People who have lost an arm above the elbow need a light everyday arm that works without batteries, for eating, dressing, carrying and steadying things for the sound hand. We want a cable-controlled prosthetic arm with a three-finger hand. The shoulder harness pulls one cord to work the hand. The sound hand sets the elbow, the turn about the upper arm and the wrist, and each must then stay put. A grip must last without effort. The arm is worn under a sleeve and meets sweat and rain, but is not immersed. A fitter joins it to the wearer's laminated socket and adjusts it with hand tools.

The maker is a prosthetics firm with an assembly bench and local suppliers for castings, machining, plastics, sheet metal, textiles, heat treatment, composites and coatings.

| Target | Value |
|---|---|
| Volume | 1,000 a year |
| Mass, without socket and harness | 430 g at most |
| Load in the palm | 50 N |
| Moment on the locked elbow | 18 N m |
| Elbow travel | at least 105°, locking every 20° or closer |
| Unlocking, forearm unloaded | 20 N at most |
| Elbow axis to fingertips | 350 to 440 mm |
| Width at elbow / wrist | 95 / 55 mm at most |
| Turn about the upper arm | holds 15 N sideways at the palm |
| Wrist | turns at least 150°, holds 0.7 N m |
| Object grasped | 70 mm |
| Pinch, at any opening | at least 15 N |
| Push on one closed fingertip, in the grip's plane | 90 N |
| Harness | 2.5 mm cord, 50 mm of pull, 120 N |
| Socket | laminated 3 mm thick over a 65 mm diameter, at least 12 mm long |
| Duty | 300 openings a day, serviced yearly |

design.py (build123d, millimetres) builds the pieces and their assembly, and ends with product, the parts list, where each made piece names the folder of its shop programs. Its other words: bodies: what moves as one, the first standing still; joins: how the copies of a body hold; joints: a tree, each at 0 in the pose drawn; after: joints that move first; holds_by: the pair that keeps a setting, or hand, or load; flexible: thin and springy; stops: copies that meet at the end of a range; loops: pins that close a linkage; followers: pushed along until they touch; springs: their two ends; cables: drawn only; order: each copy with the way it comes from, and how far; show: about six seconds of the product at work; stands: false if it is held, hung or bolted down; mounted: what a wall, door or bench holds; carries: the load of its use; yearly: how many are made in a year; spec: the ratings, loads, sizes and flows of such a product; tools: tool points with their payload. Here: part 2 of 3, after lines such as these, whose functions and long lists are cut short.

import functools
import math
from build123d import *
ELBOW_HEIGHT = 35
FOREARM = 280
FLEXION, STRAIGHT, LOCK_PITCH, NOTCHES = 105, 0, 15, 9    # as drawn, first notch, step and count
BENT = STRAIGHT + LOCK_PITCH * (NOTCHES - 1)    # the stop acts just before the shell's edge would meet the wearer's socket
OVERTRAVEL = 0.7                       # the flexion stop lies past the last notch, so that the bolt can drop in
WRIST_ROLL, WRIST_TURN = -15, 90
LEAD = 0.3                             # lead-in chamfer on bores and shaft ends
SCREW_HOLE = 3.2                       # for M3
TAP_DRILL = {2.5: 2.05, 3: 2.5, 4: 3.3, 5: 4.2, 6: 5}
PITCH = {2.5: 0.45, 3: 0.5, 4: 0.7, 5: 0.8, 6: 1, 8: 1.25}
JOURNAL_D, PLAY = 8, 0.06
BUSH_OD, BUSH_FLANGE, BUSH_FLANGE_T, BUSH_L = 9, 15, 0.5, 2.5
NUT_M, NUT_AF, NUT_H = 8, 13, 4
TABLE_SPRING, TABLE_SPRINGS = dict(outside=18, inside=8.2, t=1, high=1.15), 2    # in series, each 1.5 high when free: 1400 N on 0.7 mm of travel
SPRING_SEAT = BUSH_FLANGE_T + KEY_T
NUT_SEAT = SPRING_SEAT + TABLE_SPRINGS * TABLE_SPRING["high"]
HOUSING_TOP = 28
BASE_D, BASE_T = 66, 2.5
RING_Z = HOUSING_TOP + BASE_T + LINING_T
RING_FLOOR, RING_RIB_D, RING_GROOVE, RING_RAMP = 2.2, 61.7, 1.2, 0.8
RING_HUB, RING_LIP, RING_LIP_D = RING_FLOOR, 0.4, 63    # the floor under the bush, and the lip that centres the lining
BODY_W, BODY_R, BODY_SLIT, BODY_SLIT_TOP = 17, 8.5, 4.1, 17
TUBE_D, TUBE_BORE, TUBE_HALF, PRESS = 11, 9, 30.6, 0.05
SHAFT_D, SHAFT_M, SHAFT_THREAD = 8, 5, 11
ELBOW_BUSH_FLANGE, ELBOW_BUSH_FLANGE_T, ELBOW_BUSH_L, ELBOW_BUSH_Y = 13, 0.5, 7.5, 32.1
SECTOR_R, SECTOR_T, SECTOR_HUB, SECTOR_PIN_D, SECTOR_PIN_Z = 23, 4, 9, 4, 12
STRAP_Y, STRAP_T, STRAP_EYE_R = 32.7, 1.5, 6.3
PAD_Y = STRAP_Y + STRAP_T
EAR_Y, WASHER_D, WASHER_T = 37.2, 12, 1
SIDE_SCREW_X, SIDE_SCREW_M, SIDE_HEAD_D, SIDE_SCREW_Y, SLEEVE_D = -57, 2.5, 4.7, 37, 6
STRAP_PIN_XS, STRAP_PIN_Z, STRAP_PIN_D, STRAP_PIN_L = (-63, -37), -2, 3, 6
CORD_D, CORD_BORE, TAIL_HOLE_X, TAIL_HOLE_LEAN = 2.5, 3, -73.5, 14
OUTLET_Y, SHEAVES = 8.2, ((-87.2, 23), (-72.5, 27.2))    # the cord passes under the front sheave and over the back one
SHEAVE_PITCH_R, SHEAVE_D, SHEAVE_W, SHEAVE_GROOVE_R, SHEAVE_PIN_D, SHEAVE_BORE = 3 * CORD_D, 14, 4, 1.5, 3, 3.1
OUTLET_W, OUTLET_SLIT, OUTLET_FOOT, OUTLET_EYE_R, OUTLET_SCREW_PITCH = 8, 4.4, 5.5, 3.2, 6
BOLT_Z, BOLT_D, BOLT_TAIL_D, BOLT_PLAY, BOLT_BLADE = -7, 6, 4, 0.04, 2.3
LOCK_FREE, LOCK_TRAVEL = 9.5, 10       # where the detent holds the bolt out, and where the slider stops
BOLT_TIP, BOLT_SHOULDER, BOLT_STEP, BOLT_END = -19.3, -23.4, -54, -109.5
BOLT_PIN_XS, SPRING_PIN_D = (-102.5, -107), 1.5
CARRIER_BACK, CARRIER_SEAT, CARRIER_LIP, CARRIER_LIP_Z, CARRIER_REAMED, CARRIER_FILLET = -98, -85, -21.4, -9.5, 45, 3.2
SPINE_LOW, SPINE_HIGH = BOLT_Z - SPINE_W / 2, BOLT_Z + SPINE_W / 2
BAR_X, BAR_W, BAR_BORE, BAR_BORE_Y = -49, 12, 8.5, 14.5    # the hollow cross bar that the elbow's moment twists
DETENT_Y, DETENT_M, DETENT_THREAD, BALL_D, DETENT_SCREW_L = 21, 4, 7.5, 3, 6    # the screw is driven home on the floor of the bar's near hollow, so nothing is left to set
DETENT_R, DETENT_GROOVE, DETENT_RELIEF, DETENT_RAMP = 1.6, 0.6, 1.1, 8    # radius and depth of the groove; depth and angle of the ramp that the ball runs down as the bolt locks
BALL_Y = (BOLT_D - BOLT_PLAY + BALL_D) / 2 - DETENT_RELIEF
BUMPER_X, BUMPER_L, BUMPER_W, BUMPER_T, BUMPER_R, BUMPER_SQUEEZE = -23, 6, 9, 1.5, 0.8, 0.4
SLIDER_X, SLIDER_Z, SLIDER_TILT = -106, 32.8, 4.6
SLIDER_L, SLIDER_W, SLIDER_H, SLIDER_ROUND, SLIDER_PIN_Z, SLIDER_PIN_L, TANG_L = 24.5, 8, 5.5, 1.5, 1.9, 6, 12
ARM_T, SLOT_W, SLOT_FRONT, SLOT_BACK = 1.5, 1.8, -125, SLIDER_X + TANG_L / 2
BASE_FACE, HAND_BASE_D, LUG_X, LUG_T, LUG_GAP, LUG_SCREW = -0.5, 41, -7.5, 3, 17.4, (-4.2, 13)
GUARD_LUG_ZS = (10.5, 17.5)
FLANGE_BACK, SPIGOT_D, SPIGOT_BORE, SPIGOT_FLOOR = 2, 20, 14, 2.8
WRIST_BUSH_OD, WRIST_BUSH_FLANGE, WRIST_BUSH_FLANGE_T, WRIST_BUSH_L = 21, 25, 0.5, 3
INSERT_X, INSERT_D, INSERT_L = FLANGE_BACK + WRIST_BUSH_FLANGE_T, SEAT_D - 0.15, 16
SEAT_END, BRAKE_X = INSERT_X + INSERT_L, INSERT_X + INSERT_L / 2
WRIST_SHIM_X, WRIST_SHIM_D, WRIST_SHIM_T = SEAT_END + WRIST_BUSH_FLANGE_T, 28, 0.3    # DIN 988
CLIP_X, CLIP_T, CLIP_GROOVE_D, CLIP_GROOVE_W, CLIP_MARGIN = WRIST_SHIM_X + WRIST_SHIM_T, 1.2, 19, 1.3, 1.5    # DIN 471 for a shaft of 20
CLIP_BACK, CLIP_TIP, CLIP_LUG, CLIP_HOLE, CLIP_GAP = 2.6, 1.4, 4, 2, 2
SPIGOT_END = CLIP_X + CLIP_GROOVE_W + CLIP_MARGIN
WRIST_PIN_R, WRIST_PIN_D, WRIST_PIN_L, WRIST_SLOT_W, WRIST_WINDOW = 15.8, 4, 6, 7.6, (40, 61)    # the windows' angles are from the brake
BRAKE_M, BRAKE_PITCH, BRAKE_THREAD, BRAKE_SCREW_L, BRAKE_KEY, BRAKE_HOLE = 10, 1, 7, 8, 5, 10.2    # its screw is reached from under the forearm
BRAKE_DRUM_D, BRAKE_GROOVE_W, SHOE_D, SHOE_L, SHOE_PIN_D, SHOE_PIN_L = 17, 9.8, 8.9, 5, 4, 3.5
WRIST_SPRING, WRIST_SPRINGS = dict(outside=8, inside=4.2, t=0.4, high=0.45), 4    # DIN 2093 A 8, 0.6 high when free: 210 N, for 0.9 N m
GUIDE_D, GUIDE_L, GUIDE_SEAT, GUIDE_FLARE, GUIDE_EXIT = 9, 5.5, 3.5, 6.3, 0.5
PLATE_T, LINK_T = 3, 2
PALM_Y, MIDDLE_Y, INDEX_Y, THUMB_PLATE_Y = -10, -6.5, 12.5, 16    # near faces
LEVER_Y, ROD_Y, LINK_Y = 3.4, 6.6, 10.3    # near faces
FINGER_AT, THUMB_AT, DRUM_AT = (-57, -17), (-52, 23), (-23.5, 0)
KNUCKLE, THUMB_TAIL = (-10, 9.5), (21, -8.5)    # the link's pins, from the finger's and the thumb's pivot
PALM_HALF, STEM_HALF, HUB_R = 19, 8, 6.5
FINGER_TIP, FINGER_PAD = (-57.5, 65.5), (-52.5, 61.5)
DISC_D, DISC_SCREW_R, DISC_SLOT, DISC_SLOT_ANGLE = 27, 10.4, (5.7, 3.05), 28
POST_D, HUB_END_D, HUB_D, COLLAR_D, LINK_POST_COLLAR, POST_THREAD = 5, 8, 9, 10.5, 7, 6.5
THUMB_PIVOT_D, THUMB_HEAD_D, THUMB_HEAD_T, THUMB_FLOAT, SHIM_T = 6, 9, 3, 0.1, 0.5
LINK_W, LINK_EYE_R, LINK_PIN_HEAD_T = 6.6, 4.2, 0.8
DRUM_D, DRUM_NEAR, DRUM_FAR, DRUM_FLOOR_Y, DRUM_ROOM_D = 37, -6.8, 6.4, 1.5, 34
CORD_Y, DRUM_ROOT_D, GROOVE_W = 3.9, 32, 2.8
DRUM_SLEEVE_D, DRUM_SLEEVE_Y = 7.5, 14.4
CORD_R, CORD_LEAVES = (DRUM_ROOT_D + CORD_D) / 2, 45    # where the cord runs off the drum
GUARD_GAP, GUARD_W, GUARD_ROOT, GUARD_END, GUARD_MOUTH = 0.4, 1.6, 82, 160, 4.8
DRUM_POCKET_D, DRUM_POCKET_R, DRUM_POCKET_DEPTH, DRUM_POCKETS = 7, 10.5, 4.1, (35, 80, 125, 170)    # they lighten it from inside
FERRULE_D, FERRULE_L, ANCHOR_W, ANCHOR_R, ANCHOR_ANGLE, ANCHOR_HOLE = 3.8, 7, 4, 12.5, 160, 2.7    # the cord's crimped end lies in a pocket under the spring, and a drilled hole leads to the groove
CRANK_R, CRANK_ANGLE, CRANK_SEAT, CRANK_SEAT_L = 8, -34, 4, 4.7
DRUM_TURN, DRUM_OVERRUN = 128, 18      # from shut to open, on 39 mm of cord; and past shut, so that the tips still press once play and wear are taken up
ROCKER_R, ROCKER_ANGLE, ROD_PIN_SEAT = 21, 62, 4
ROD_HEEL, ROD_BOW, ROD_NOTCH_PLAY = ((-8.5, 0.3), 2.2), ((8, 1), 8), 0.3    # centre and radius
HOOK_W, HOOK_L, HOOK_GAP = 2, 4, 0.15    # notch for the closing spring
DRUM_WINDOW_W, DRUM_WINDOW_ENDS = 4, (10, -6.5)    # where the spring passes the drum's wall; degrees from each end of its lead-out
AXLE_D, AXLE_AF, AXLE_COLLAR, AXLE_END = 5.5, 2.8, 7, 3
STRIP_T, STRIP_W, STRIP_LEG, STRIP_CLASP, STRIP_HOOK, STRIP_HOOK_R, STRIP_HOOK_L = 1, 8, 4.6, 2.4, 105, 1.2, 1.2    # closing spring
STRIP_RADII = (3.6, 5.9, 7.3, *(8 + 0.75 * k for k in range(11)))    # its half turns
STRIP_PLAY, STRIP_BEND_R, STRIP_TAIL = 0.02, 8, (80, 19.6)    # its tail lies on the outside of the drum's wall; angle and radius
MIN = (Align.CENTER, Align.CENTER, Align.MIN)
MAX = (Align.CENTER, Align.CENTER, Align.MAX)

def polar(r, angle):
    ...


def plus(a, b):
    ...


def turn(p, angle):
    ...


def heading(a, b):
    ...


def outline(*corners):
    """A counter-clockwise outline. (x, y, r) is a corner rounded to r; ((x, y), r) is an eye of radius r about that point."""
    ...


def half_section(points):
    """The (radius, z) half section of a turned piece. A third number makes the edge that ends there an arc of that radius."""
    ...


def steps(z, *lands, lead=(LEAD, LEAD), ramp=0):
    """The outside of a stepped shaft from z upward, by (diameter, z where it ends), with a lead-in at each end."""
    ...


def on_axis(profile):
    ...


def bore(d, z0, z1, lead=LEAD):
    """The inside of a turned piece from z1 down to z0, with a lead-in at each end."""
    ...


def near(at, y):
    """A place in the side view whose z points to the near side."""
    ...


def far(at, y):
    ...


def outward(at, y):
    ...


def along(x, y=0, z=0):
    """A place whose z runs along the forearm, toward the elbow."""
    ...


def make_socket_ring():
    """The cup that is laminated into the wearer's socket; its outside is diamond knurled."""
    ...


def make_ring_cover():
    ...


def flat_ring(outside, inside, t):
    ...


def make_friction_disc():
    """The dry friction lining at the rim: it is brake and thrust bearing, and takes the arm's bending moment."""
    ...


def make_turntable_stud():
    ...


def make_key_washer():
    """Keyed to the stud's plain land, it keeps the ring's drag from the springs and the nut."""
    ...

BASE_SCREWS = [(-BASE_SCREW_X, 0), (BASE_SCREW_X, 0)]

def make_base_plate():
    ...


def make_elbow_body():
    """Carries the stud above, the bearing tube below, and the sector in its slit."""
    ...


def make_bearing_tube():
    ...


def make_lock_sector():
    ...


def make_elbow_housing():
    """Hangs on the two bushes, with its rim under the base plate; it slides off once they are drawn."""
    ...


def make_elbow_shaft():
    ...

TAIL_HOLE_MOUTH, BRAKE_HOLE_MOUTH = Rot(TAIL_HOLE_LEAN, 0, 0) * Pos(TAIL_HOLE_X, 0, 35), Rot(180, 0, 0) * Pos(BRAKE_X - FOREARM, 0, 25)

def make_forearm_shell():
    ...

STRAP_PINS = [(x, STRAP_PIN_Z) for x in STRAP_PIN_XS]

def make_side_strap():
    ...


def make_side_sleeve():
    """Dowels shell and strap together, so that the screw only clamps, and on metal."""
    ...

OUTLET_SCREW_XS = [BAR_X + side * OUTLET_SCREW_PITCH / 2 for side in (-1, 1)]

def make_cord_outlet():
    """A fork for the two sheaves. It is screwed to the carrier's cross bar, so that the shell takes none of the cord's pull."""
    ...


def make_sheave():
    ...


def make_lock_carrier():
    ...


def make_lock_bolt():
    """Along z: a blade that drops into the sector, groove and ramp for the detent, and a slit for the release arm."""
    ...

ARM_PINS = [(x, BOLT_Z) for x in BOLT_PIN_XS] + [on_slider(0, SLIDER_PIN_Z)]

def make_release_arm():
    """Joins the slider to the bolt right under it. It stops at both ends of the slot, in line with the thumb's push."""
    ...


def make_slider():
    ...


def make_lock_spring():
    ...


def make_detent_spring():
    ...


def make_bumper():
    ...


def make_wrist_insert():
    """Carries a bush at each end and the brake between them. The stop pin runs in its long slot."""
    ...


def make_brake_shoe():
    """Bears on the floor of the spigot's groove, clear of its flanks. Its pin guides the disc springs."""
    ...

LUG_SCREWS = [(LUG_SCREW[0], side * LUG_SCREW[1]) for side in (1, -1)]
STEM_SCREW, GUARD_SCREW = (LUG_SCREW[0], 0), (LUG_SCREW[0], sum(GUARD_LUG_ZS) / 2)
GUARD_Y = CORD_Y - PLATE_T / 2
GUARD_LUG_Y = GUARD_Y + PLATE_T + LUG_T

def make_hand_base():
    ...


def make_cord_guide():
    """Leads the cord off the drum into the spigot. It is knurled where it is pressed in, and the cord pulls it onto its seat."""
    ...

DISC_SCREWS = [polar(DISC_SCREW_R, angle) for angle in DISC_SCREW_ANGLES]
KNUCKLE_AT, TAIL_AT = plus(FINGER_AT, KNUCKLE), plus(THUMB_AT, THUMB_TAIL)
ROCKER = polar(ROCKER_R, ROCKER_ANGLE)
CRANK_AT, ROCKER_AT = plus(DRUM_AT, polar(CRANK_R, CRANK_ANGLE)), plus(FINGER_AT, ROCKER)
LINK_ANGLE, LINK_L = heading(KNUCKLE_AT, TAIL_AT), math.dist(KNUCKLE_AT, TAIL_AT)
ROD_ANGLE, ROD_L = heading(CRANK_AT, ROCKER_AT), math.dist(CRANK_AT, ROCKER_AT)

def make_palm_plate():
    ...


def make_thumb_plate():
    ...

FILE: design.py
def make_cord_guard():
    """Closes the drum's groove along the cord's wrap, so that slack is pushed back through the wrist and cannot climb the flange."""
    inner, outer = DRUM_D / 2 + GUARD_GAP, DRUM_D / 2 + GUARD_GAP + GUARD_W
    start, tip, root = (plus(DRUM_AT, polar(r, angle)) for r, angle in ((inner, CORD_LEAVES), (inner, GUARD_END), (outer, GUARD_ROOT)))
    mouth = plus(start, polar((start[1] - GUARD_MOUTH) / math.cos(math.radians(CORD_LEAVES)), CORD_LEAVES - 90))
    with BuildPart() as guard:
        with BuildSketch():
            with BuildLine():
                Polyline(start, mouth, (BASE_FACE, GUARD_MOUTH), (BASE_FACE, GUARD_LUG_ZS[1]), root)
                back = CenterArc(DRUM_AT, outer, GUARD_ROOT, GUARD_END - GUARD_ROOT)
                TangentArc(back @ 1, tip, tangent=back % 1)
                CenterArc(DRUM_AT, inner, CORD_LEAVES, GUARD_END - CORD_LEAVES)
            make_face()
        extrude(amount=PLATE_T, dir=(0, 0, 1))
        with Locations(GUARD_SCREW):
            Hole(SIDE_SCREW_M / 2)
    return guard.part


def make_spring_disc():
    """Holds the flat end of the axle, and with it the inner end of the closing spring."""
    with BuildPart() as disc:
        with BuildSketch():
            Circle(DISC_D / 2)
            RectangleRounded(*DISC_SLOT, 0.3, rotation=DISC_SLOT_ANGLE, mode=Mode.SUBTRACT)
        extrude(amount=PLATE_T)
        with Locations(*DISC_SCREWS):
            Hole(SCREW_HOLE / 2)
    return disc.part


def make_finger():
    with BuildPart() as finger:
        extrude(outline(((0, 0), HUB_R), (KNUCKLE, 3.5), (-32, 22, 4), (-46.4, 42, 6), (*FINGER_PAD, 0.5), (*FINGER_TIP, 0.5), (-54, 41, 6), (-40.3, 15.3, 6)), PLATE_T)
        Hole(HUB_END_D / 2)
        with Locations(KNUCKLE):
            Hole(SCREW_HOLE / 2)
    return finger.part


def on_pad(share):
    """A point of the finger's bevelled tip, seen from the thumb's pivot."""
    return tuple(f + a + share * (b - a) - t for f, a, b, t in zip(FINGER_AT, FINGER_TIP, FINGER_PAD, THUMB_AT))


def make_thumb():
    with BuildPart() as thumb:
        extrude(outline((THUMB_TAIL, 3.4), (14.5, -1.5, 10), (-3.2, 14.6, 6), (-32, 32, 9), (-60.5, 28, 1), (*on_pad(0.2), 0.5), (*on_pad(0.95), 0.5),
                        (-31.3, 23, 8), (-19.3, 14.7, 15), (-12.3, 7, 15), ((0, 0), HUB_R)), PLATE_T)
        Hole(THUMB_PIVOT_D / 2)
        with Locations(Pos(THUMB_TAIL) * Rot(180, 0, 0)):
            CounterSinkHole(SIDE_SCREW_M / 2 + 0.1, SIDE_HEAD_D / 2, counter_sink_angle=90)
    return thumb.part


def make_finger_lever():
    """One arm takes the drive rod, the other the link post."""
    with BuildPart() as lever:
        with BuildSketch() as plan:
            add(outline(((0, 0), HUB_R), (ROCKER, LINK_EYE_R)))
            add(outline(((0, 0), HUB_R), (KNUCKLE, 4)))
            fillet(plan.vertices().sort_by_distance((0, HUB_R, 0))[0], 3)
        extrude(amount=PLATE_T)
        Hole(HUB_D / 2)
        with Locations(KNUCKLE):
            Hole(POST_D / 2)
        with Locations(ROCKER):
            Hole(ROD_PIN_SEAT / 2)
    return lever.part


def sleeve_from_rod(drum_turn):
    """The direction in which the drum's axis lies from the crank pin, in the rod's frame, once the drum has turned so far."""
    crank = plus(DRUM_AT, polar(CRANK_R, CRANK_ANGLE - drum_turn))
    span = math.dist(crank, FINGER_AT)
    rod = heading(crank, FINGER_AT) - math.degrees(math.acos((ROD_L ** 2 + span ** 2 - ROCKER_R ** 2) / (2 * ROD_L * span)))
    return (heading(crank, DRUM_AT) - rod) % 360


def make_drive_rod():
    """Pinned to drum and lever. The drum's sleeve runs in its notch, whose two ends stop the drum."""
    spare = math.degrees(ROD_NOTCH_PLAY / CRANK_R)
    opened, overrun = sleeve_from_rod(DRUM_TURN) + spare, sleeve_from_rod(-DRUM_OVERRUN) - spare
    with BuildPart() as rod:
        with BuildSketch() as plan:
            add(outline(ROD_HEEL, ((0, 0), LINK_EYE_R), ((ROD_L, 0), LINK_EYE_R), ROD_BOW))
            SlotArc(CenterArc((0, 0), CRANK_R, opened, overrun - opened, mode=Mode.PRIVATE), DRUM_SLEEVE_D + 2 * ROD_NOTCH_PLAY, mode=Mode.SUBTRACT)
            fillet(plan.vertices().sort_by_distance((CRANK_R + DRUM_SLEEVE_D / 2, -LINK_EYE_R, 0))[0], 1)
        extrude(amount=LINK_T)
        with Locations((0, 0), (ROD_L, 0)):
            Hole(POST_D / 2)
    return rod.part


def make_link():
    with BuildPart() as link:
        with BuildSketch() as plan:
            Rectangle(LINK_L, LINK_W, align=(Align.MIN, Align.CENTER))
            with Locations((0, 0), (LINK_L, 0)):
                Circle(LINK_EYE_R)
            fillet([v for v in plan.vertices() if abs(abs(v.Y) - LINK_W / 2) < 0.01], 3)
        extrude(amount=LINK_T)
        with Locations((0, 0), (LINK_L, 0)):
            Hole(POST_D / 2)
    return link.part


# The turned pieces of the hand have their z along its y.
INSIDE_Y = PALM_Y + PLATE_T
HUB_OUTSIDE = steps(INSIDE_Y + 0.15, (HUB_END_D + PRESS, MIDDLE_Y + PLATE_T), (HUB_D + PRESS, LEVER_Y + PLATE_T), (COLLAR_D, ROD_Y + LINK_T), (HUB_D, INDEX_Y),
                    (HUB_END_D + PRESS, THUMB_PLATE_Y - 0.15))
FINGER_POST_OUTSIDE = steps(INSIDE_Y, (POST_D - 0.05, THUMB_PLATE_Y), lead=(0.2, 0.2))
LINK_POST_OUTSIDE = steps(MIDDLE_Y + PLATE_T, (POST_D - 0.05, LEVER_Y + PLATE_T), (LINK_POST_COLLAR, LINK_Y - 0.1), (POST_D - 0.05, INDEX_Y), lead=(0.2, 0.2))
THUMB_PIVOT_OUTSIDE = steps(INDEX_Y - THUMB_FLOAT - THUMB_HEAD_T, (THUMB_HEAD_D, INDEX_Y - THUMB_FLOAT), (THUMB_PIVOT_D - 0.05, THUMB_PLATE_Y), lead=(0.5, 0.2))
LINK_PIN_OUTSIDE = steps(LINK_Y - 0.1 - LINK_PIN_HEAD_T, (LINK_POST_COLLAR, LINK_Y - 0.1), (POST_D - 0.05, INDEX_Y), lead=(0.2, 0.2))
ROD_PIN_HEAD_Y = ROD_Y + LINK_T + 0.1
ROD_PIN_OUTSIDE = steps(LEVER_Y, (ROD_PIN_SEAT + 0.04, LEVER_Y + PLATE_T), (POST_D - 0.05, ROD_PIN_HEAD_Y), (LINK_POST_COLLAR, ROD_PIN_HEAD_Y + LINK_PIN_HEAD_T), lead=(0.2, 0.2))
CRANK_PIN_OUTSIDE = steps(DRUM_FAR - CRANK_SEAT_L, (CRANK_SEAT + 0.02, DRUM_FAR), (POST_D - 0.05, ROD_PIN_HEAD_Y), (LINK_POST_COLLAR, ROD_PIN_HEAD_Y + LINK_PIN_HEAD_T), lead=(0.3, 0.2))
AXLE_OUTSIDE = steps(PALM_Y - PLATE_T + 0.6, (AXLE_D - 0.05, DRUM_SLEEVE_Y + 0.1), (AXLE_COLLAR, THUMB_PLATE_Y), (AXLE_END - 0.05, THUMB_PLATE_Y + PLATE_T - 0.4))


def make_finger_hub():
    """Both fingers and the lever are pressed onto it, each up to a shoulder."""
    with BuildPart() as hub:
        revolve(half_section(HUB_OUTSIDE + bore(POST_D, HUB_OUTSIDE[0][1], HUB_OUTSIDE[-1][1])), Axis.Z)
    return hub.part


def tapped_post(profile):
    with BuildPart() as post:
        revolve(on_axis(profile), Axis.Z)
        Hole(TAP_DRILL[3] / 2)
        with Locations((0, 0, profile[-1][1]), Pos(0, 0, profile[0][1]) * Rot(180, 0, 0)):
            Cylinder(1.5, POST_THREAD, align=MAX, mode=Mode.SUBTRACT)
    return post.part


def make_finger_post():
    return tapped_post(FINGER_POST_OUTSIDE)


def make_link_post():
    return tapped_post(LINK_POST_OUTSIDE)


def make_thumb_pivot():
    with BuildPart() as pivot:
        revolve(on_axis(THUMB_PIVOT_OUTSIDE), Axis.Z)
        with Locations((0, 0, THUMB_PLATE_Y)):
            Hole(1.5)
    return pivot.part


def make_link_pin():
    with BuildPart() as pin:
        revolve(on_axis(LINK_PIN_OUTSIDE), Axis.Z)
        with Locations((0, 0, INDEX_Y)):
            Hole(SIDE_SCREW_M / 2)
    return pin.part


def make_rod_pin():
    with BuildPart() as pin:
        revolve(on_axis(ROD_PIN_OUTSIDE), Axis.Z)
    return pin.part


def make_crank_pin():
    """Pressed through the rod's eye into the drum, up to its shoulder; its head keeps the rod on."""
    with BuildPart() as pin:
        revolve(on_axis(CRANK_PIN_OUTSIDE), Axis.Z)
    return pin.part


def make_drum_axle():
    with BuildPart() as axle:
        revolve(on_axis(AXLE_OUTSIDE), Axis.Z)
        with Locations((0, 0, DRUM_FLOOR_Y)), GridLocations(0, AXLE_AF + AXLE_D, 1, 2):    # flats for the disc and the spring
            Box(AXLE_D, AXLE_D, DRUM_D, align=MAX, mode=Mode.SUBTRACT)
    return axle.part


def spring_path():
    """The closing spring's centre line, as straights (length) and bends (angle, radius), from the leg that lies on the axle's flat."""
    clasp = (AXLE_AF + STRIP_T) / 2 + STRIP_PLAY
    rise = abs(clasp + sum(2 * r * (-1) ** k for k, r in enumerate(STRIP_RADII, 1))) - STRIP_BEND_R
    lead_out = math.acos(rise / ((DRUM_D + STRIP_T) / 2 + STRIP_PLAY - STRIP_BEND_R))
    moves = [(STRIP_LEG - 0.6,), (180, clasp), (STRIP_LEG,), (180, STRIP_RADII[0]), (STRIP_LEG - STRIP_CLASP,)]
    moves += [(180, r) for r in STRIP_RADII[1:]]
    moves += [(round(rise * math.tan(lead_out), 2),), (round(math.degrees(lead_out), 1), STRIP_BEND_R), STRIP_TAIL, (STRIP_HOOK, STRIP_HOOK_R), (STRIP_HOOK_L,)]
    return (STRIP_CLASP - STRIP_LEG + 0.6, -clasp), moves


def walk(start, moves, way=0):
    """The edges of a flat path."""
    edges = []
    for move in moves:
        if len(move) == 1:
            end = plus(start, polar(move[0], way))
            edges.append(Edge.make_line(start, end))
        else:
            angle, r = move
            centre, out = plus(start, polar(r, way + math.copysign(90, angle))), way - math.copysign(90, angle)
            end, way = plus(centre, polar(r, out + angle)), way + angle
            edges.append(Edge.make_three_point_arc(start, plus(centre, polar(r, out + angle / 2)), end))
        start = end
    return Wire(edges)


def make_closing_spring():
    """Both ends are held against turning, the outer one by its tail on the drum's wall, so the turns stay centred and share the load."""
    path = walk(*spring_path())
    with BuildPart() as spring:
        with BuildSketch(Plane(path @ 0, x_dir=(0, 1, 0), z_dir=path % 0)):
            Rectangle(STRIP_T, STRIP_W)
        sweep(path=path)
    return spring.part


SPRING_HOOK, HOOK_ANGLE = walk(*spring_path()) @ 1, sum(move[0] for move in spring_path()[1] if len(move) == 2)
LEAD_OUT_ANGLES = (180 * len(STRIP_RADII) + 90, HOOK_ANGLE - STRIP_HOOK - STRIP_TAIL[0] - 90)
DRUM_WINDOW_R, DRUM_WINDOW = (DRUM_D + DRUM_ROOM_D) / 4, [angle + more - DISC_SLOT_ANGLE for angle, more in zip(LEAD_OUT_ANGLES, DRUM_WINDOW_ENDS)]
GROOVE_YS = (CORD_Y - GROOVE_W / 2, CORD_Y + GROOVE_W / 2)
DRUM_OUTSIDE = steps(DRUM_NEAR, (DRUM_D, GROOVE_YS[0]), (DRUM_ROOT_D, GROOVE_YS[1]), (DRUM_D, DRUM_FAR), (DRUM_SLEEVE_D, DRUM_SLEEVE_Y))
DRUM_INSIDE = [(AXLE_D / 2, DRUM_SLEEVE_Y), (AXLE_D / 2, DRUM_FLOOR_Y), (DRUM_ROOM_D / 2, DRUM_FLOOR_Y), (DRUM_ROOM_D / 2, DRUM_NEAR + LEAD), (DRUM_ROOM_D / 2 + LEAD, DRUM_NEAR)]
DRUM_CRANK = polar(CRANK_R, -CRANK_ANGLE)
DRUM_HOLES = [polar(DRUM_POCKET_R, -angle) for angle in DRUM_POCKETS]
ANCHOR = Rot(0, 0, -ANCHOR_ANGLE) * Pos(0, -ANCHOR_R)    # its x runs along the cord, toward the groove
ANCHOR_RUN, ANCHOR_MOUTH = FERRULE_L - 1.7, DRUM_D / 2 - 3
FERRULE_Y = DRUM_FLOOR_Y + DRUM_POCKET_DEPTH - FERRULE_D / 2
HOOK_ENDS = [turn(plus(tuple(SPRING_HOOK), turn((s, HOOK_GAP - (HOOK_W - STRIP_T) / 2), HOOK_ANGLE)), -DISC_SLOT_ANGLE) for s in (1 - HOOK_L, 1)]    # the notch leans as the hook does, and so keeps it in


def make_drum():
    """Closing spring and the cord's anchor inside, cord groove outside; crank pin and bearing sleeve on its closed back."""
    with BuildPart() as drum:
        revolve(half_section(DRUM_OUTSIDE + DRUM_INSIDE), Axis.Z)
        with BuildSketch(Plane.XY.offset(DRUM_NEAR)):
            SlotArc(Edge.make_line(*HOOK_ENDS), HOOK_W)
            SlotArc(CenterArc((0, 0), DRUM_WINDOW_R, DRUM_WINDOW[0], DRUM_WINDOW[1] - DRUM_WINDOW[0], mode=Mode.PRIVATE), DRUM_WINDOW_W)
        extrude(amount=DRUM_FLOOR_Y - DRUM_NEAR, mode=Mode.SUBTRACT)
        with BuildSketch(Plane.XY.offset(DRUM_FLOOR_Y)), Locations(ANCHOR):
            SlotCenterToCenter(ANCHOR_RUN, ANCHOR_W)
        extrude(amount=DRUM_POCKET_DEPTH, mode=Mode.SUBTRACT)
        with Locations(ANCHOR * along(0, 0, CORD_Y)):
            Cylinder(ANCHOR_HOLE / 2, ANCHOR_MOUTH, align=MIN, mode=Mode.SUBTRACT)
        with Locations(*[(*at, DRUM_FLOOR_Y) for at in DRUM_HOLES]):
            Cylinder(DRUM_POCKET_D / 2, DRUM_POCKET_DEPTH, align=MIN, mode=Mode.SUBTRACT)
        with Locations(DRUM_CRANK):
            Hole(CRANK_SEAT / 2)
    return drum.part


# ================================================================ bought parts
def screw(d, length, head, recess, depth):
    """head: its (radius, z) outline from the shank to the axis; recess: a hexagon's size across flats, or a cross's (span, width)."""
    with BuildPart() as part:
        revolve(half_section([(0, -length), (0.38 * d, -length), (d / 2, 0.12 * d - length), *head]), Axis.Z)
        with BuildSketch(Plane.XY.offset(head[-1][1])):
            if isinstance(recess, tuple):
                Rectangle(*recess)
                Rectangle(*recess, rotation=90)
            else:
                RegularPolygon(recess / 2, 6, major_radius=False)
        extrude(amount=-depth, mode=Mode.SUBTRACT)
    return part.part


def pan_screw(length):
    return screw(3, length, [(1.5, 0), (2.8, 0), (2.8, 1.08), (1.6, 2.4, -2.2), (0, 2.4)], (3, 0.7), 1.4)


def sunk_screw(length):
    r, head = SIDE_SCREW_M / 2, SIDE_HEAD_D / 2
    return screw(SIDE_SCREW_M, length, [(r, r - head), (head, 0), (0, 0)], (2.4, 0.6), 0.9)


def make_hand_screw():
    return pan_screw(8)


def make_disc_screw():
    return pan_screw(2 * PLATE_T)


def make_lug_screw():
    return sunk_screw(LUG_T + PLATE_T)


def make_side_screw():
    return sunk_screw(10)


def make_base_screw():
    return screw(3, 8, [(1.5, -1.86), (3.36, 0), (0, 0)], 2, 1.3)


def make_pivot_screw():
    return screw(SHAFT_M, 10, [(2.5, 0), (4.75, 0), (4.75, 0.4), (1.9, 2.75, -5), (0, 2.75)], 3, 1.7)


def make_detent_screw():
    return screw(DETENT_M, DETENT_SCREW_L, [(2, 0), (3.8, 0), (3.8, 0.33), (1.55, 2.2, -4), (0, 2.2)], 2.5, 1.4)


def make_outlet_screw():
    return screw(3, 16, [(1.5, 0), (2.75, 0), (2.75, 2.7), (2.5, 3), (0, 3)], 2.5, 1.65)


def make_brake_screw():
    with BuildPart() as part:
        revolve(on_axis(steps(0, (BRAKE_M, BRAKE_SCREW_L), lead=(0.6, 0.6))), Axis.Z)
        with BuildSketch():
            RegularPolygon(BRAKE_KEY / 2, 6, major_radius=False)
        extrude(amount=BRAKE_SCREW_L, mode=Mode.SUBTRACT)
    return part.part


def make_pivot_washer():
    return flat_ring(WASHER_D, 5.3, WASHER_T)


def make_thumb_shim():
    return flat_ring(10, THUMB_PIVOT_D + 0.1, SHIM_T)


def make_wrist_shim():
    return flat_ring(WRIST_SHIM_D, SPIGOT_D + 0.1, WRIST_SHIM_T)


def make_wrist_circlip():
    """It carries the hand and its load, whatever the setting of the brake."""
    r = CLIP_GROOVE_D / 2
    lugs = [(r + CLIP_LUG / 2 - 0.3, side * (CLIP_GAP + CLIP_LUG) / 2) for side in (1, -1)]
    with BuildPart() as clip:
        with BuildSketch():
            with Locations(((CLIP_TIP - CLIP_BACK) / 2, 0)):
                Circle(r + (CLIP_BACK + CLIP_TIP) / 2)
            with Locations(*lugs):
                RectangleRounded(CLIP_LUG, CLIP_LUG, 1.2)
                Circle(CLIP_HOLE / 2, mode=Mode.SUBTRACT)
            Circle(r, mode=Mode.SUBTRACT)
            Rectangle(SPIGOT_D, CLIP_GAP + 0.1, align=(Align.MIN, Align.CENTER), mode=Mode.SUBTRACT)
        extrude(amount=CLIP_T)
    return clip.part


def make_friction_nut():
    with BuildPart() as nut:
        with BuildSketch():
            RegularPolygon(NUT_AF / 2, 6, major_radius=False)
        extrude(amount=NUT_H)
        revolve(on_axis(steps(0, (NUT_AF + 2.2, NUT_H), lead=(1.1, 1.1))), Axis.Z, mode=Mode.INTERSECT)
        Hole(NUT_M / 2)
    return nut.part


def disc_spring(outside, inside, t, high):
    inner, outer = inside / 2, outside / 2
    with BuildPart() as spring:
        revolve(half_section([(outer, 0), (outer, t), (inner, high), (inner, high - t)]), Axis.Z)
    return spring.part


def make_turntable_spring():
    return disc_spring(**TABLE_SPRING)


def make_wrist_spring():
    return disc_spring(**WRIST_SPRING)


def flanged_bush(d, outside, length, flange, flange_t):
    with BuildPart() as bush:
        revolve(half_section(steps(-length, (outside, 0), (flange, flange_t), lead=(0.2, 0.1)) + bore(d, -length, flange_t, 0.1)), Axis.Z)
    return bush.part


def make_turning_bush():
    return flanged_bush(JOURNAL_D, BUSH_OD, BUSH_L, BUSH_FLANGE, BUSH_FLANGE_T)


def make_wrist_bush():
    return flanged_bush(SPIGOT_D, WRIST_BUSH_OD, WRIST_BUSH_L, WRIST_BUSH_FLANGE, WRIST_BUSH_FLANGE_T)


def make_elbow_bush():
    return flanged_bush(SHAFT_D, TUBE_BORE, ELBOW_BUSH_L, ELBOW_BUSH_FLANGE, ELBOW_BUSH_FLANGE_T)


def pin(d, length):
    with BuildPart() as part:
        revolve(on_axis(steps(0, (d, length), lead=(d / 10, d / 10))), Axis.Z)
    return part.part


def spring_pin(d, length):
    with BuildPart() as part:
        add(pin(d, length))
        Hole(0.3 * d)
    return part.part


def make_strap_pin():
    return spring_pin(STRAP_PIN_D, STRAP_PIN_L)


def make_wrist_pin():
    return spring_pin(WRIST_PIN_D, WRIST_PIN_L)


def make_sheave_pin():
    return pin(SHEAVE_PIN_D, OUTLET_W)


def make_cord_ferrule():
    with BuildPart() as ferrule:
        revolve(half_section(steps(-FERRULE_L / 2, (FERRULE_D, FERRULE_L / 2)) + bore(CORD_D, -FERRULE_L / 2, FERRULE_L / 2, 0.15)), Axis.Z)
    return ferrule.part


def make_sector_pin():
    return spring_pin(SECTOR_PIN_D, BODY_W - 1)


def make_bolt_pin():
    return spring_pin(SPRING_PIN_D, BOLT_TAIL_D)


def make_slider_pin():
    return spring_pin(SPRING_PIN_D, SLIDER_PIN_L)


def make_detent_ball():
    with BuildPart() as ball:
        Sphere(BALL_D / 2)
    return ball.part


# ================================================================ assembly
def in_series(seat, spring, count, first=0):
    """The places of disc springs that lie turn about on a seat. With first=1 the inner edge lies on the seat."""
    return [seat * Pos(0, 0, (k + (k + first) % 2) * spring["high"]) * Rot(180 * ((k + first) % 2), 0, 0) for k in range(count)]


ARM = Pos(0, 0, ELBOW_HEIGHT)
ELBOW = ARM * Rot(0, 90 - FLEXION, 0)
HAND = ARM * Pos(-FOREARM, 0, 0) * Rot(WRIST_ROLL, 0, 0)
RING_STACK = ELBOW * Pos(0, 0, RING_Z + RING_HUB)
BRAKE = ARM * Pos(BRAKE_X - FOREARM, 0, -BRAKE_DRUM_D / 2) * Rot(180, 0, 0)
BRAKE_STACK = in_series(BRAKE * Pos(0, 0, SHOE_L), WRIST_SPRING, WRIST_SPRINGS)
TABLE_STACK = in_series(RING_STACK * Pos(0, 0, SPRING_SEAT), TABLE_SPRING, TABLE_SPRINGS, first=1)
SLIDER = ARM * Pos(SLIDER_X, 0, SLIDER_Z) * Rot(0, -SLIDER_TILT, 0)
TAIL_HOLE = ARM * TAIL_HOLE_MOUTH
GUIDE_X = BASE_FACE + GUIDE_SEAT
SIDES, CENTRE = (-1, 1), (0, 0)
CORD_END = HAND * far(DRUM_AT, 0) * ANCHOR
AXLE_TURN = Rot(0, 0, -DISC_SLOT_ANGLE)
SPRING = HAND * far(DRUM_AT, (DRUM_NEAR + DRUM_FLOOR_Y) / 2) * AXLE_TURN


def plate_at(at, y, t=PLATE_T, angle=0):
    """The place of a plate of the hand whose near face is at y."""
    return HAND * near(at, y + t) * Rot(0, 0, angle)


if __name__ == "__main__":
    hand_screw = make_hand_screw()
    assembly = Compound(children=[
        ELBOW * Pos(0, 0, RING_Z) * make_socket_ring(),  # Socket ring-1
        ELBOW * Pos(0, 0, RING_Z + RING_FLOOR) * make_ring_cover(),  # Ring cover-1
        RING_STACK * make_turning_bush(),  # Turning bush-1
        RING_STACK * Pos(0, 0, BUSH_FLANGE_T) * make_key_washer(),  # Key washer-1
        *[place * make_turntable_spring() for place in TABLE_STACK],  # Turntable spring
        RING_STACK * Pos(0, 0, NUT_SEAT) * make_friction_nut(),  # Friction nut-1
        ELBOW * Pos(0, 0, HOUSING_TOP + BASE_T) * make_friction_disc(),  # Friction disc-1
        ELBOW * Pos(0, 0, HOUSING_TOP + BASE_T) * make_turntable_stud(),  # Turntable stud-1
        ELBOW * Pos(0, 0, HOUSING_TOP) * make_base_plate(),  # Base plate-1
        *[ELBOW * Pos(*at, HOUSING_TOP + BASE_T - 0.04) * make_base_screw() for at in BASE_SCREWS],  # Base screw
        ELBOW * near(CENTRE, 0) * make_elbow_body(),  # Elbow body-1
        ELBOW * near(CENTRE, SECTOR_T / 2) * make_lock_sector(),  # Lock sector-1
        ELBOW * near((0, SECTOR_PIN_Z), (BODY_W - 1) / 2) * make_sector_pin(),  # Sector pin-1
        ELBOW * near(CENTRE, 0) * make_bearing_tube(),  # Bearing tube-1
        *[ELBOW * outward(CENTRE, side * ELBOW_BUSH_Y) * make_elbow_bush() for side in SIDES],  # Elbow bush
        ELBOW * make_elbow_housing(),  # Elbow housing-1
        ARM * make_forearm_shell(),  # Forearm shell-1
        ARM * near(CENTRE, 0) * make_elbow_shaft(),  # Elbow shaft-1
        *[ARM * outward(CENTRE, side * EAR_Y) * make_pivot_washer() for side in SIDES],  # Pivot washer
        *[ARM * outward(CENTRE, side * (EAR_Y + WASHER_T)) * make_pivot_screw() for side in SIDES],  # Pivot screw
        *[ARM * near(CENTRE, y) * make_side_strap() for y in (-STRAP_Y, PAD_Y)],  # Side strap
        *[ARM * outward((SIDE_SCREW_X, 0), side * SIDE_SCREW_Y) * make_side_sleeve() for side in SIDES],  # Side sleeve
        *[ARM * outward((SIDE_SCREW_X, 0), side * SIDE_SCREW_Y) * make_side_screw() for side in SIDES],  # Side screw
        ARM * make_lock_carrier(),  # Lock carrier-1
        *[ARM * outward(at, side * (PAD_Y - STRAP_PIN_L)) * make_strap_pin() for side in SIDES for at in STRAP_PINS],  # Strap pin
        ARM * Pos(BUMPER_X - BUMPER_L / 2, 0, SPINE_LOW - BUMPER_T) * make_bumper(),  # Bumper-1
        ARM * along(0, 0, BOLT_Z) * make_lock_bolt(),  # Lock bolt-1
        ARM * along(CARRIER_SEAT, 0, BOLT_Z) * make_lock_spring(),  # Lock spring-1
        ARM * Pos(BAR_X, -BALL_Y, BOLT_Z) * make_detent_ball(),  # Detent ball-1

        ARM * far((BAR_X, BOLT_Z), DETENT_SCREW_L - DETENT_Y) * make_detent_spring(),  # Detent spring-1
        ARM * near((BAR_X, BOLT_Z), -DETENT_Y) * make_detent_screw(),  # Detent screw-1
        ARM * near(CENTRE, ARM_T / 2) * make_release_arm(),  # Release arm-1
        *[ARM * near(at, BOLT_TAIL_D / 2) * make_bolt_pin() for at in ARM_PINS[:2]],  # Bolt pin
        SLIDER * make_slider(),  # Slider-1
        ARM * near(ARM_PINS[2], SLIDER_PIN_L / 2) * make_slider_pin(),  # Slider pin-1
        ARM * near(CENTRE, OUTLET_Y) * make_cord_outlet(),  # Cord outlet-1
        *[ARM * Pos(x, OUTLET_Y, SPINE_LOW) * Rot(180, 0, 0) * make_outlet_screw() for x in OUTLET_SCREW_XS],  # Outlet screw
        *[ARM * near(at, OUTLET_Y) * make_sheave() for at in SHEAVES],  # Sheave
        *[ARM * near(at, OUTLET_Y + OUTLET_W / 2) * make_sheave_pin() for at in SHEAVES],  # Sheave pin
        ARM * along(INSERT_X - FOREARM) * make_wrist_insert(),  # Wrist insert-1
        *[ARM * along(BRAKE_X - FOREARM) * Rot(flip, 0, 0) * Pos(0, 0, INSERT_L / 2) * make_wrist_bush() for flip in (180, 0)],  # Wrist bush
        BRAKE * make_brake_shoe(),  # Brake shoe-1
        *[place * make_wrist_spring() for place in BRAKE_STACK],  # Wrist spring
        BRAKE * Pos(0, 0, SHOE_L + WRIST_SPRINGS * WRIST_SPRING["high"]) * make_brake_screw(),  # Brake screw-1
        HAND * along(0) * make_hand_base(),  # Hand base-1
        HAND * along(WRIST_SHIM_X) * make_wrist_shim(),  # Wrist shim-1
        HAND * along(CLIP_X + CLIP_GROOVE_W - CLIP_T) * make_wrist_circlip(),  # Wrist circlip-1
        HAND * along(BASE_FACE, 0, WRIST_PIN_R) * make_wrist_pin(),  # Wrist pin-1
        HAND * along(GUIDE_X, CORD_Y) * Rot(180, 0, 0) * make_cord_guide(),  # Cord guide-1
        plate_at(CENTRE, GUARD_Y) * make_cord_guard(),  # Cord guard-1
        HAND * far(GUARD_SCREW, GUARD_LUG_Y) * make_lug_screw(),  # Guard screw-1
        plate_at(CENTRE, PALM_Y) * make_palm_plate(),  # Palm plate-1
        plate_at(CENTRE, THUMB_PLATE_Y) * make_thumb_plate(),  # Thumb plate-1
        plate_at(DRUM_AT, PALM_Y - PLATE_T) * make_spring_disc(),  # Spring disc-1
        *[HAND * near(plus(DRUM_AT, at), PALM_Y - PLATE_T) * make_disc_screw() for at in DISC_SCREWS],  # Disc screw
        *[HAND * near(at, PALM_Y - LUG_T) * make_lug_screw() for at in LUG_SCREWS],  # Lug screw
        HAND * near(FINGER_AT, PALM_Y) * hand_screw,  # Hand screw-1
        *[HAND * far(at, THUMB_PLATE_Y + PLATE_T) * hand_screw for at in (FINGER_AT, THUMB_AT, STEM_SCREW)],  # Hand screw
        *[HAND * outward(KNUCKLE_AT, y) * hand_screw for y in (MIDDLE_Y, INDEX_Y + PLATE_T)],  # Knuckle screw
        HAND * far(FINGER_AT, 0) * make_finger_post(),  # Finger post-1
        HAND * far(FINGER_AT, 0) * make_finger_hub(),  # Finger hub-1
        *[plate_at(FINGER_AT, y) * make_finger() for y in (MIDDLE_Y, INDEX_Y)],  # Finger
        plate_at(FINGER_AT, LEVER_Y) * make_finger_lever(),  # Finger lever-1
        HAND * far(ROCKER_AT, 0) * make_rod_pin(),  # Rod pin-1
        plate_at(CRANK_AT, ROD_Y, LINK_T, ROD_ANGLE) * make_drive_rod(),  # Drive rod-1
        HAND * far(KNUCKLE_AT, 0) * make_link_post(),  # Link post-1
        plate_at(KNUCKLE_AT, LINK_Y, LINK_T, LINK_ANGLE) * make_link(),  # Link-1
        plate_at(THUMB_AT, INDEX_Y) * make_thumb(),  # Thumb-1
        HAND * far(TAIL_AT, 0) * make_link_pin(),  # Link pin-1
        HAND * far(TAIL_AT, INDEX_Y + PLATE_T) * make_lug_screw(),  # Link screw-1
        HAND * far(THUMB_AT, 0) * make_thumb_pivot(),  # Thumb pivot-1
        HAND * near(THUMB_AT, THUMB_PLATE_Y) * make_thumb_shim(),  # Thumb shim-1
        HAND * far(DRUM_AT, 0) * AXLE_TURN * make_drum_axle(),  # Drum axle-1
        HAND * far(DRUM_AT, 0) * make_drum(),  # Drum-1
        HAND * far(CRANK_AT, 0) * make_crank_pin(),  # Crank pin-1
        CORD_END * along(0, 0, FERRULE_Y) * make_cord_ferrule(),  # Cord ferrule-1
        SPRING * make_closing_spring(),  # Closing spring-1
    ])


def spot(frame, x=0, y=0, z=0):
    return list((frame * Pos(x, y, z)).position)


def way(frame, x=0, y=0, z=0):
    return list((frame * Pos(x, y, z)).position - frame.position)


def in_hand(at, y=0):
    return spot(HAND, at[0], y, at[1])


def made(folder, material, finish, **more):
    return {"folder": folder, "material": material, "finish": finish, **more}


def steel_part(name, grams):
    return {"bought": name, "material": "spring steel", "finish": "blackened steel", "grams": grams}


def small_screw(length, grams):
    thread = {"male": True, "d": SIDE_SCREW_M, "pitch": PITCH[SIDE_SCREW_M], "from": [0, 0, -1.1], "to": [0, 0, -length]}
    return {"bought": f"countersunk screw ISO 7046 M2.5 x {length}", "material": "stainless steel 304", "finish": "stainless steel", "grams": grams, "threads": [thread]}


def put(copies, side=None, travel=20, **how):
    names = [c if c[0] == "@" or c[-1].isdigit() else c + "-1" for c in copies.split(", ")]
    return {"put": names, **({"from": side, "travel": travel} if side else {}), **how}


def cord():
    """From its ferrule in the drum through the wrist, and straight on to the sheaves. The free end, which is later tied to the harness, lies coiled in the elbow gap and tucked into the second hole."""
    def on_drum(body, angle):
        x, z = polar(1, angle - 90)
        return [body, in_hand(plus(DRUM_AT, polar(CORD_R + 0.05, angle)), CORD_Y), way(HAND, x, 0, z)]

    def on_sheave(k, angle):
        (x, z), (u, w) = plus(SHEAVES[k], polar(SHEAVE_PITCH_R + 0.05, angle)), polar(1, angle + 90 - 180 * k)
        return ["forearm", spot(ARM, x, OUTLET_Y, z), [u, 0, w]]
    anchor = [["drum", spot(CORD_END, x, 0, y), way(CORD_END, 1)] for x, y in ((0, FERRULE_Y), (FERRULE_L / 2 - 1, FERRULE_Y), (FERRULE_L, CORD_Y), (ANCHOR_MOUTH - 5, CORD_Y))]
    wrap = [on_drum(body, angle) for body, angle in (("drum", 182), ("palm", 110), ("palm", CORD_LEAVES))]
    wrist = [["palm", spot(HAND, -2.6, CORD_Y, 2.6), way(HAND, 1, 0, -1.1)], ["palm", spot(HAND, GUIDE_X, CORD_Y), [1, 0, 0]], ["palm", spot(HAND, SPIGOT_END, CORD_Y, 1), [1, 0.02, 0.09]]]
    outlet = [on_sheave(k, angle) for k, angle in ((0, -85), (0, -40), (0, 4), (1, 184), (1, 148))]
    loop = [((-69, 5, 39), (1, -1, 0.2)), ((-60, -5, 37.5), (1, -1.3, -0.6)), ((-53, -14, 30), (0.3, -0.3, -1)), ((-52, -9, 19), (0, 1, -0.4)),
            ((-51, 10, 17), (0, 1, 0.2)), ((-49, 19, 25), (0, 0, 1)), ((-56, 10, 36), (-0.8, -1, 0.5)), ((-66, -3, 41.5), (-0.9, -1, 0))]
    tail = [["forearm", spot(TAIL_HOLE, z=z), way(TAIL_HOLE, z=-1)] for z in (0, -11)]
    return anchor + wrap + wrist + outlet + [["forearm", spot(ARM, *p), list(d)] for p, d in loop] + tail


AL, BEIGE = "aluminium 7075-T6", "#ae8c58 plastic"
CHAMPAGNE, BLACK = "#a68e58 anodised aluminium", "#1a1a1a anodised aluminium"
STAINLESS, STEEL, WEAR_STEEL = "stainless steel 303", "alloy steel 42CrMo4", "wear steel 450 HB"
UP, NEAR, FAR = way(ELBOW, z=1), way(HAND, y=-1), way(HAND, y=1)
DOWN, FRONT, BACK, LEFT, RIGHT = way(ELBOW, z=-1), [-1, 0, 0], [1, 0, 0], [0, -1, 0], [0, 1, 0]
BRAKE_SPRINGS = [f"Wrist spring-{k + 1}" for k in range(WRIST_SPRINGS)]
DISC_SPRINGS = [f"Turntable spring-{k + 1}" for k in range(TABLE_SPRINGS)]
SHEAVE_NAMES = ("front sheave", "back sheave")
SHEAVE_TURN = round(DRUM_TURN * CORD_R / SHEAVE_PITCH_R)
FLEXION_STOP = BENT - FLEXION + OVERTRAVEL
REACH = {"turntable": 35, "elbow": -4 * LOCK_PITCH, "wrist": 60}

# The arm is body-powered: it has no supply rail, motor, sensor or board. The harness pulls the one cord.
# Screws and nut are locked by a dry nylon patch, as liquid threadlocker cracks ABS; pivots, sheaves, closing spring, bolt and detent are greased; turntable lining and wrist shoe run dry
product = {
    "name": "Cable-controlled above-elbow prosthetic arm with three-finger hand",
    "yearly": 1000,
    "pieces": {
        "Socket ring": made("socket_ring", AL, "#e0a526 anodised aluminium"),
        "Ring cover": made("ring_cover", "ABS", BEIGE),
        "Friction disc": made("friction_disc", "acetal (POM)", "white plastic"),
        "Turntable stud": made("turntable_stud", STEEL, "zinc steel"),
        "Key washer": made("key_washer", "stainless spring steel 301", "stainless steel"),
        "Base plate": made("base_plate", AL, "#b5a482 anodised aluminium"),
        "Elbow body": made("elbow_body", AL, "aluminium"),
        "Bearing tube": made("bearing_tube", AL, "aluminium"),
        "Lock sector": made("lock_sector", STEEL, "blackened steel"),
        "Elbow housing": made("elbow_housing", "ABS", BEIGE),
        "Elbow shaft": made("elbow_shaft", AL, "aluminium"),
        "Forearm shell": made("forearm_shell", "ABS", BEIGE),
        "Side strap": made("side_strap", AL, BLACK),
        "Side sleeve": made("side_sleeve", AL, CHAMPAGNE),
        "Cord outlet": made("cord_outlet", AL, BLACK),
        "Sheave": made("sheave", "acetal (POM)", BEIGE),
        "Lock carrier": made("lock_carrier", AL, BLACK),
        "Lock bolt": made("lock_bolt", STEEL, "blackened steel"),
        "Lock spring": made("lock_spring", "stainless steel 304", "stainless steel"),
        "Detent spring": made("detent_spring", "spring steel", "steel"),
        "Release arm": made("release_arm", AL, BLACK),
        "Slider": made("slider", "ABS", BEIGE),
        "Bumper": made("bumper", "rubber NBR", "black rubber"),
        "Wrist insert": made("wrist_insert", AL, "aluminium"),
        "Brake shoe": made("brake_shoe", "phenolic laminate", "brown plastic"),
        "Hand base": made("hand_base", AL, CHAMPAGNE),
        "Cord guide": made("cord_guide", "PTFE", "dark grey plastic"),    # its bearing grade is filled with carbon
        "Cord guard": made("cord_guard", AL, CHAMPAGNE),
        "Palm plate": made("palm_plate", AL, CHAMPAGNE),
        "Thumb plate": made("thumb_plate", AL, CHAMPAGNE),
        "Spring disc": made("spring_disc", AL, CHAMPAGNE),
        "Finger": made("finger", AL, CHAMPAGNE),
        "Thumb": made("thumb", AL, CHAMPAGNE),
        "Finger hub": made("finger_hub", AL, CHAMPAGNE),
        "Thumb pivot": made("thumb_pivot", STAINLESS, "#a68e58 paint"),
        "Finger post": made("finger_post", STAINLESS, "stainless steel"),
        "Link post": made("link_post", STAINLESS, "stainless steel"),
        "Link pin": made("link_pin", STAINLESS, "stainless steel"),
        "Rod pin": made("rod_pin", STAINLESS, "stainless steel"),
        "Crank pin": made("crank_pin", STEEL, "blackened steel"),
        "Finger lever": made("finger_lever", AL, CHAMPAGNE),
        "Drive rod": made("drive_rod", WEAR_STEEL, "#a68e58 paint"),
        "Link": made("link", STEEL, "blackened steel"),
        "Drum": made("drum", AL, CHAMPAGNE),
        "Drum axle": made("drum_axle", STEEL, "blackened steel"),
        "Closing spring": made("closing_spring", "spring steel", "blackened steel"),
        "Turning bush": {"bought": "flanged plain bush 8 x 9 x 3, polymer", "material": "PA6", "finish": "dark grey plastic", "grams": 0.12},
        "Wrist bush": {"bought": "flanged plain bush 20 x 21 x 3.5, polymer", "material": "PA6", "finish": "dark grey plastic", "grams": 0.25},
        "Elbow bush": {"bought": "flanged plain bush 8 x 9 x 8, polymer", "material": "PA6", "finish": "dark grey plastic", "grams": 0.2},
        "Turntable spring": steel_part("disc spring 18 x 8.2 x 1, free height 1.5", 1.55),
        "Wrist spring": steel_part("disc spring DIN 2093 A 8 x 4.2 x 0.4, free height 0.6", 0.11),
        "Wrist shim": steel_part("shim ring DIN 988 20 x 28 x 0.3", 0.7),
        "Wrist circlip": {**steel_part("circlip DIN 471 20 x 1.2", 1.3), "flexible": True},
        "Brake screw": {"bought": "hollow lock screw M10 x 1 x 8, with a 5 mm hexagon through it", "material": "stainless steel 304", "finish": "stainless steel", "grams": 3,
                        "threads": [{"male": True, "d": BRAKE_M, "pitch": BRAKE_PITCH, "from": [0, 0, BRAKE_SCREW_L], "to": [0, 0, 0]}]},
        "Friction nut": {"bought": "self-locking thin nut M8 x 4, with a nylon patch to DIN 267-28", "material": "bolt steel 23MnB4", "finish": "zinc steel", "grams": 3,
                         "threads": [{"male": False, "d": NUT_M, "pitch": PITCH[NUT_M], "from": [0, 0, NUT_H], "to": [0, 0, 0]}]},
        "Base screw": {"bought": "ISO10642 M3x8"},
        "Sector pin": steel_part("spring pin ISO 8752 4 x 16", 1),
        "Strap pin": steel_part("spring pin ISO 8752 3 x 6", 0.2),
        "Wrist pin": steel_part("spring pin ISO 8752 4 x 6", 0.37),
        "Cord ferrule": {"bought": "crimp stop sleeve for 2.5 mm cord, 3.8 x 7 as crimped", "material": "brass C260", "finish": "brass", "grams": 0.37},
        "Pivot washer": {"bought": "washer NF E 25-514 M, 5.3 x 12 x 1, stainless", "material": "stainless steel 304", "finish": "stainless steel", "grams": 0.7},
        "Pivot screw": {"bought": "ISO7380 M5x10", "finish": "stainless steel"},
        "Side screw": small_screw(10, 0.4),
        "Lug screw": small_screw(6, 0.25),
        "Guard screw": small_screw(6, 0.25),
        "Link screw": small_screw(6, 0.25),
        "Hand screw": {"bought": "ISO7045 M3x8", "finish": "stainless steel"},
        "Knuckle screw": {"bought": "ISO7045 M3x8", "finish": "stainless steel"},
        "Disc screw": {"bought": "ISO7045 M3x6", "finish": "stainless steel"},
        "Detent screw": {"bought": "ISO7380 M4x6"},
        "Outlet screw": {"bought": "ISO4762 M3x16"},
        "Sheave pin": {"bought": "ISO2338 3x8"},
        "Detent ball": {"bought": "BALL 3"},
        "Bolt pin": steel_part("spring pin ISO 8752 1.5 x 4", 0.04),
        "Slider pin": steel_part("spring pin ISO 8752 1.5 x 6", 0.05),
        "Thumb shim": {"bought": "PTFE shim washer 6.1 x 10 x 0.5", "material": "PTFE", "finish": "white plastic", "grams": 0.04},
    },
    "bodies": {
        "socket": ["Socket ring-1", "Ring cover-1", "Turning bush-1"],
        "elbow": ["Elbow body-1", "Elbow housing-1", "Base plate-1", "Base screw-1", "Base screw-2", "Turntable stud-1", "Friction disc-1", "Key washer-1", *DISC_SPRINGS,
                  "Friction nut-1", "Lock sector-1", "Sector pin-1", "Bearing tube-1", "Elbow bush-1", "Elbow bush-2"],
        "forearm": ["Forearm shell-1", "Elbow shaft-1", *[f"{name}-{k}" for name in ("Pivot washer", "Pivot screw", "Side strap", "Side sleeve", "Side screw") for k in (1, 2)],
                    "Lock carrier-1", *[f"Strap pin-{k}" for k in (1, 2, 3, 4)], "Bumper-1", "Lock spring-1", "Detent spring-1", "Detent screw-1",
                    "Cord outlet-1", "Outlet screw-1", "Outlet screw-2", "Sheave pin-1", "Sheave pin-2", "Wrist insert-1", "Wrist bush-1", "Wrist bush-2", "Brake shoe-1", *BRAKE_SPRINGS, "Brake screw-1"],
        "front sheave": ["Sheave-1"],
        "back sheave": ["Sheave-2"],
        "bolt": ["Lock bolt-1", "Release arm-1", "Bolt pin-1", "Bolt pin-2", "Slider-1", "Slider pin-1"],
        "ball": ["Detent ball-1"],
        "palm": ["Hand base-1", "Wrist shim-1", "Wrist circlip-1", "Wrist pin-1", "Cord guide-1", "Cord guard-1", "Guard screw-1", "Palm plate-1", "Thumb plate-1", "Spring disc-1",
                 *[f"Disc screw-{k}" for k in (1, 2, 3)], "Lug screw-1", "Lug screw-2", *[f"Hand screw-{k}" for k in (1, 2, 3, 4)],
                 "Finger post-1", "Thumb pivot-1", "Thumb shim-1", "Drum axle-1", "Closing spring-1"],
        "drum": ["Drum-1", "Crank pin-1", "Cord ferrule-1"],
        "rod": ["Drive rod-1"],
        "fingers": ["Finger-1", "Finger-2", "Finger hub-1", "Finger lever-1", "Rod pin-1", "Link post-1", "Knuckle screw-1", "Knuckle screw-2"],
        "link": ["Link-1"],
        "thumb": ["Thumb-1", "Link pin-1", "Link screw-1"],
    },
    "joins": [
        ["Ring cover-1", "Socket ring-1", "snap"], ["Turning bush-1", "Socket ring-1", "press"],
        ["Sector pin-1", "Elbow body-1", "press"], ["Sector pin-1", "Lock sector-1", "press"], ["Bearing tube-1", "Elbow body-1", "press"],
        *[[f"Elbow bush-{k}", "Bearing tube-1", "press"] for k in (1, 2)],
        *[[f"Strap pin-{k}", piece, "press"] for k in (1, 2, 3, 4) for piece in ("Lock carrier-1", f"Side strap-{(k + 1) // 2}")], ["Bumper-1", "Lock carrier-1", "glue"],
        *[[f"Bolt pin-{k}", piece, "press"] for k in (1, 2) for piece in ("Lock bolt-1", "Release arm-1")],
        ["Slider pin-1", "Slider-1", "press"], ["Slider pin-1", "Release arm-1", "press"],
        *[[f"Sheave pin-{k}", "Cord outlet-1", "press"] for k in (1, 2)],
        ["Wrist insert-1", "Forearm shell-1", "glue"], *[[f"Wrist bush-{k}", "Wrist insert-1", "press"] for k in (1, 2)],
        ["Wrist circlip-1", "Hand base-1", "snap"], ["Wrist pin-1", "Hand base-1", "press"], ["Cord guide-1", "Hand base-1", "press"],
        *[[piece, "Finger hub-1", "press"] for piece in ("Finger-1", "Finger-2", "Finger lever-1")],
        ["Rod pin-1", "Finger lever-1", "press"], ["Crank pin-1", "Drum-1", "press"],
    ],
    "joints": [
        {"name": "turntable", "type": "hinge", "on": "socket", "moves": "elbow", "at": spot(ELBOW, z=RING_Z + 1), "axis": UP, "holds_by": ["Friction disc-1", "Socket ring-1"]},
        {"name": "elbow", "type": "hinge", "on": "elbow", "moves": "forearm", "at": spot(ARM), "axis": RIGHT, "range": [STRAIGHT - FLEXION, FLEXION_STOP],
         "after": {"lock": LOCK_FREE}, "holds_by": ["Lock bolt-1", "Lock sector-1"]},
        {"name": "lock", "type": "slide", "on": "forearm", "moves": "bolt", "at": spot(ARM, BOLT_STEP, 0, BOLT_Z), "axis": FRONT, "range": [0, LOCK_TRAVEL]},
        {"name": "detent", "type": "slide", "on": "forearm", "moves": "ball", "at": spot(ARM, BAR_X, -BALL_Y, BOLT_Z), "axis": LEFT, "range": [0, DETENT_RELIEF]},
        *[{"name": name, "type": "hinge", "on": "forearm", "moves": name, "at": spot(ARM, x, OUTLET_Y, z), "axis": RIGHT} for name, (x, z) in zip(SHEAVE_NAMES, SHEAVES)],
        {"name": "wrist", "type": "hinge", "on": "forearm", "moves": "palm", "at": spot(HAND, INSERT_X), "axis": BACK, "range": [-WRIST_TURN - WRIST_ROLL, WRIST_TURN - WRIST_ROLL],
         "holds_by": ["Brake shoe-1", "Hand base-1"]},
        {"name": "cord drum", "type": "hinge", "on": "palm", "moves": "drum", "at": in_hand(DRUM_AT, DRUM_FLOOR_Y + 2), "axis": FAR, "range": [0, DRUM_TURN],
         "after": {"turntable": 0, "elbow": 0, "wrist": 0}},
        {"name": "fingers", "type": "hinge", "on": "palm", "moves": "fingers", "at": in_hand(FINGER_AT, LEVER_Y), "axis": NEAR},
        {"name": "thumb", "type": "hinge", "on": "palm", "moves": "thumb", "at": in_hand(THUMB_AT, INDEX_Y + PLATE_T / 2), "axis": FAR},
        {"name": "link", "type": "hinge", "on": "fingers", "moves": "link", "at": in_hand(KNUCKLE_AT, LINK_Y + LINK_T / 2), "axis": FAR},
        {"name": "rod", "type": "hinge", "on": "fingers", "moves": "rod", "at": in_hand(ROCKER_AT, ROD_Y + LINK_T / 2), "axis": FAR},
    ],
    "loops": [
        {"between": ["link", "thumb"], "at": in_hand(TAIL_AT, LINK_Y + LINK_T / 2), "axis": FAR},
        {"between": ["rod", "drum"], "at": in_hand(CRANK_AT, ROD_Y + LINK_T / 2), "axis": FAR},
    ],
    "stops": [
        {"joint": "elbow", "at": STRAIGHT - FLEXION, "between": ["Bumper-1", "Lock sector-1"]},
        {"joint": "elbow", "at": FLEXION_STOP, "between": ["Lock carrier-1", "Lock sector-1"]},
        {"joint": "lock", "at": 0, "between": ["Release arm-1", "Forearm shell-1"]},
        {"joint": "lock", "at": LOCK_TRAVEL, "between": ["Release arm-1", "Forearm shell-1"]},
        *[{"joint": "wrist", "at": side * WRIST_TURN - WRIST_ROLL, "between": ["Wrist pin-1", "Wrist insert-1"]} for side in SIDES],
        {"joint": "cord drum", "at": 0, "between": ["Thumb-1", "Finger-2"]},
        {"joint": "cord drum", "at": DRUM_TURN, "between": ["Drive rod-1", "Drum-1"]},
    ],
    "followers": [{"joint": "detent", "between": ["Detent ball-1", "Lock bolt-1"], "toward": -1}],
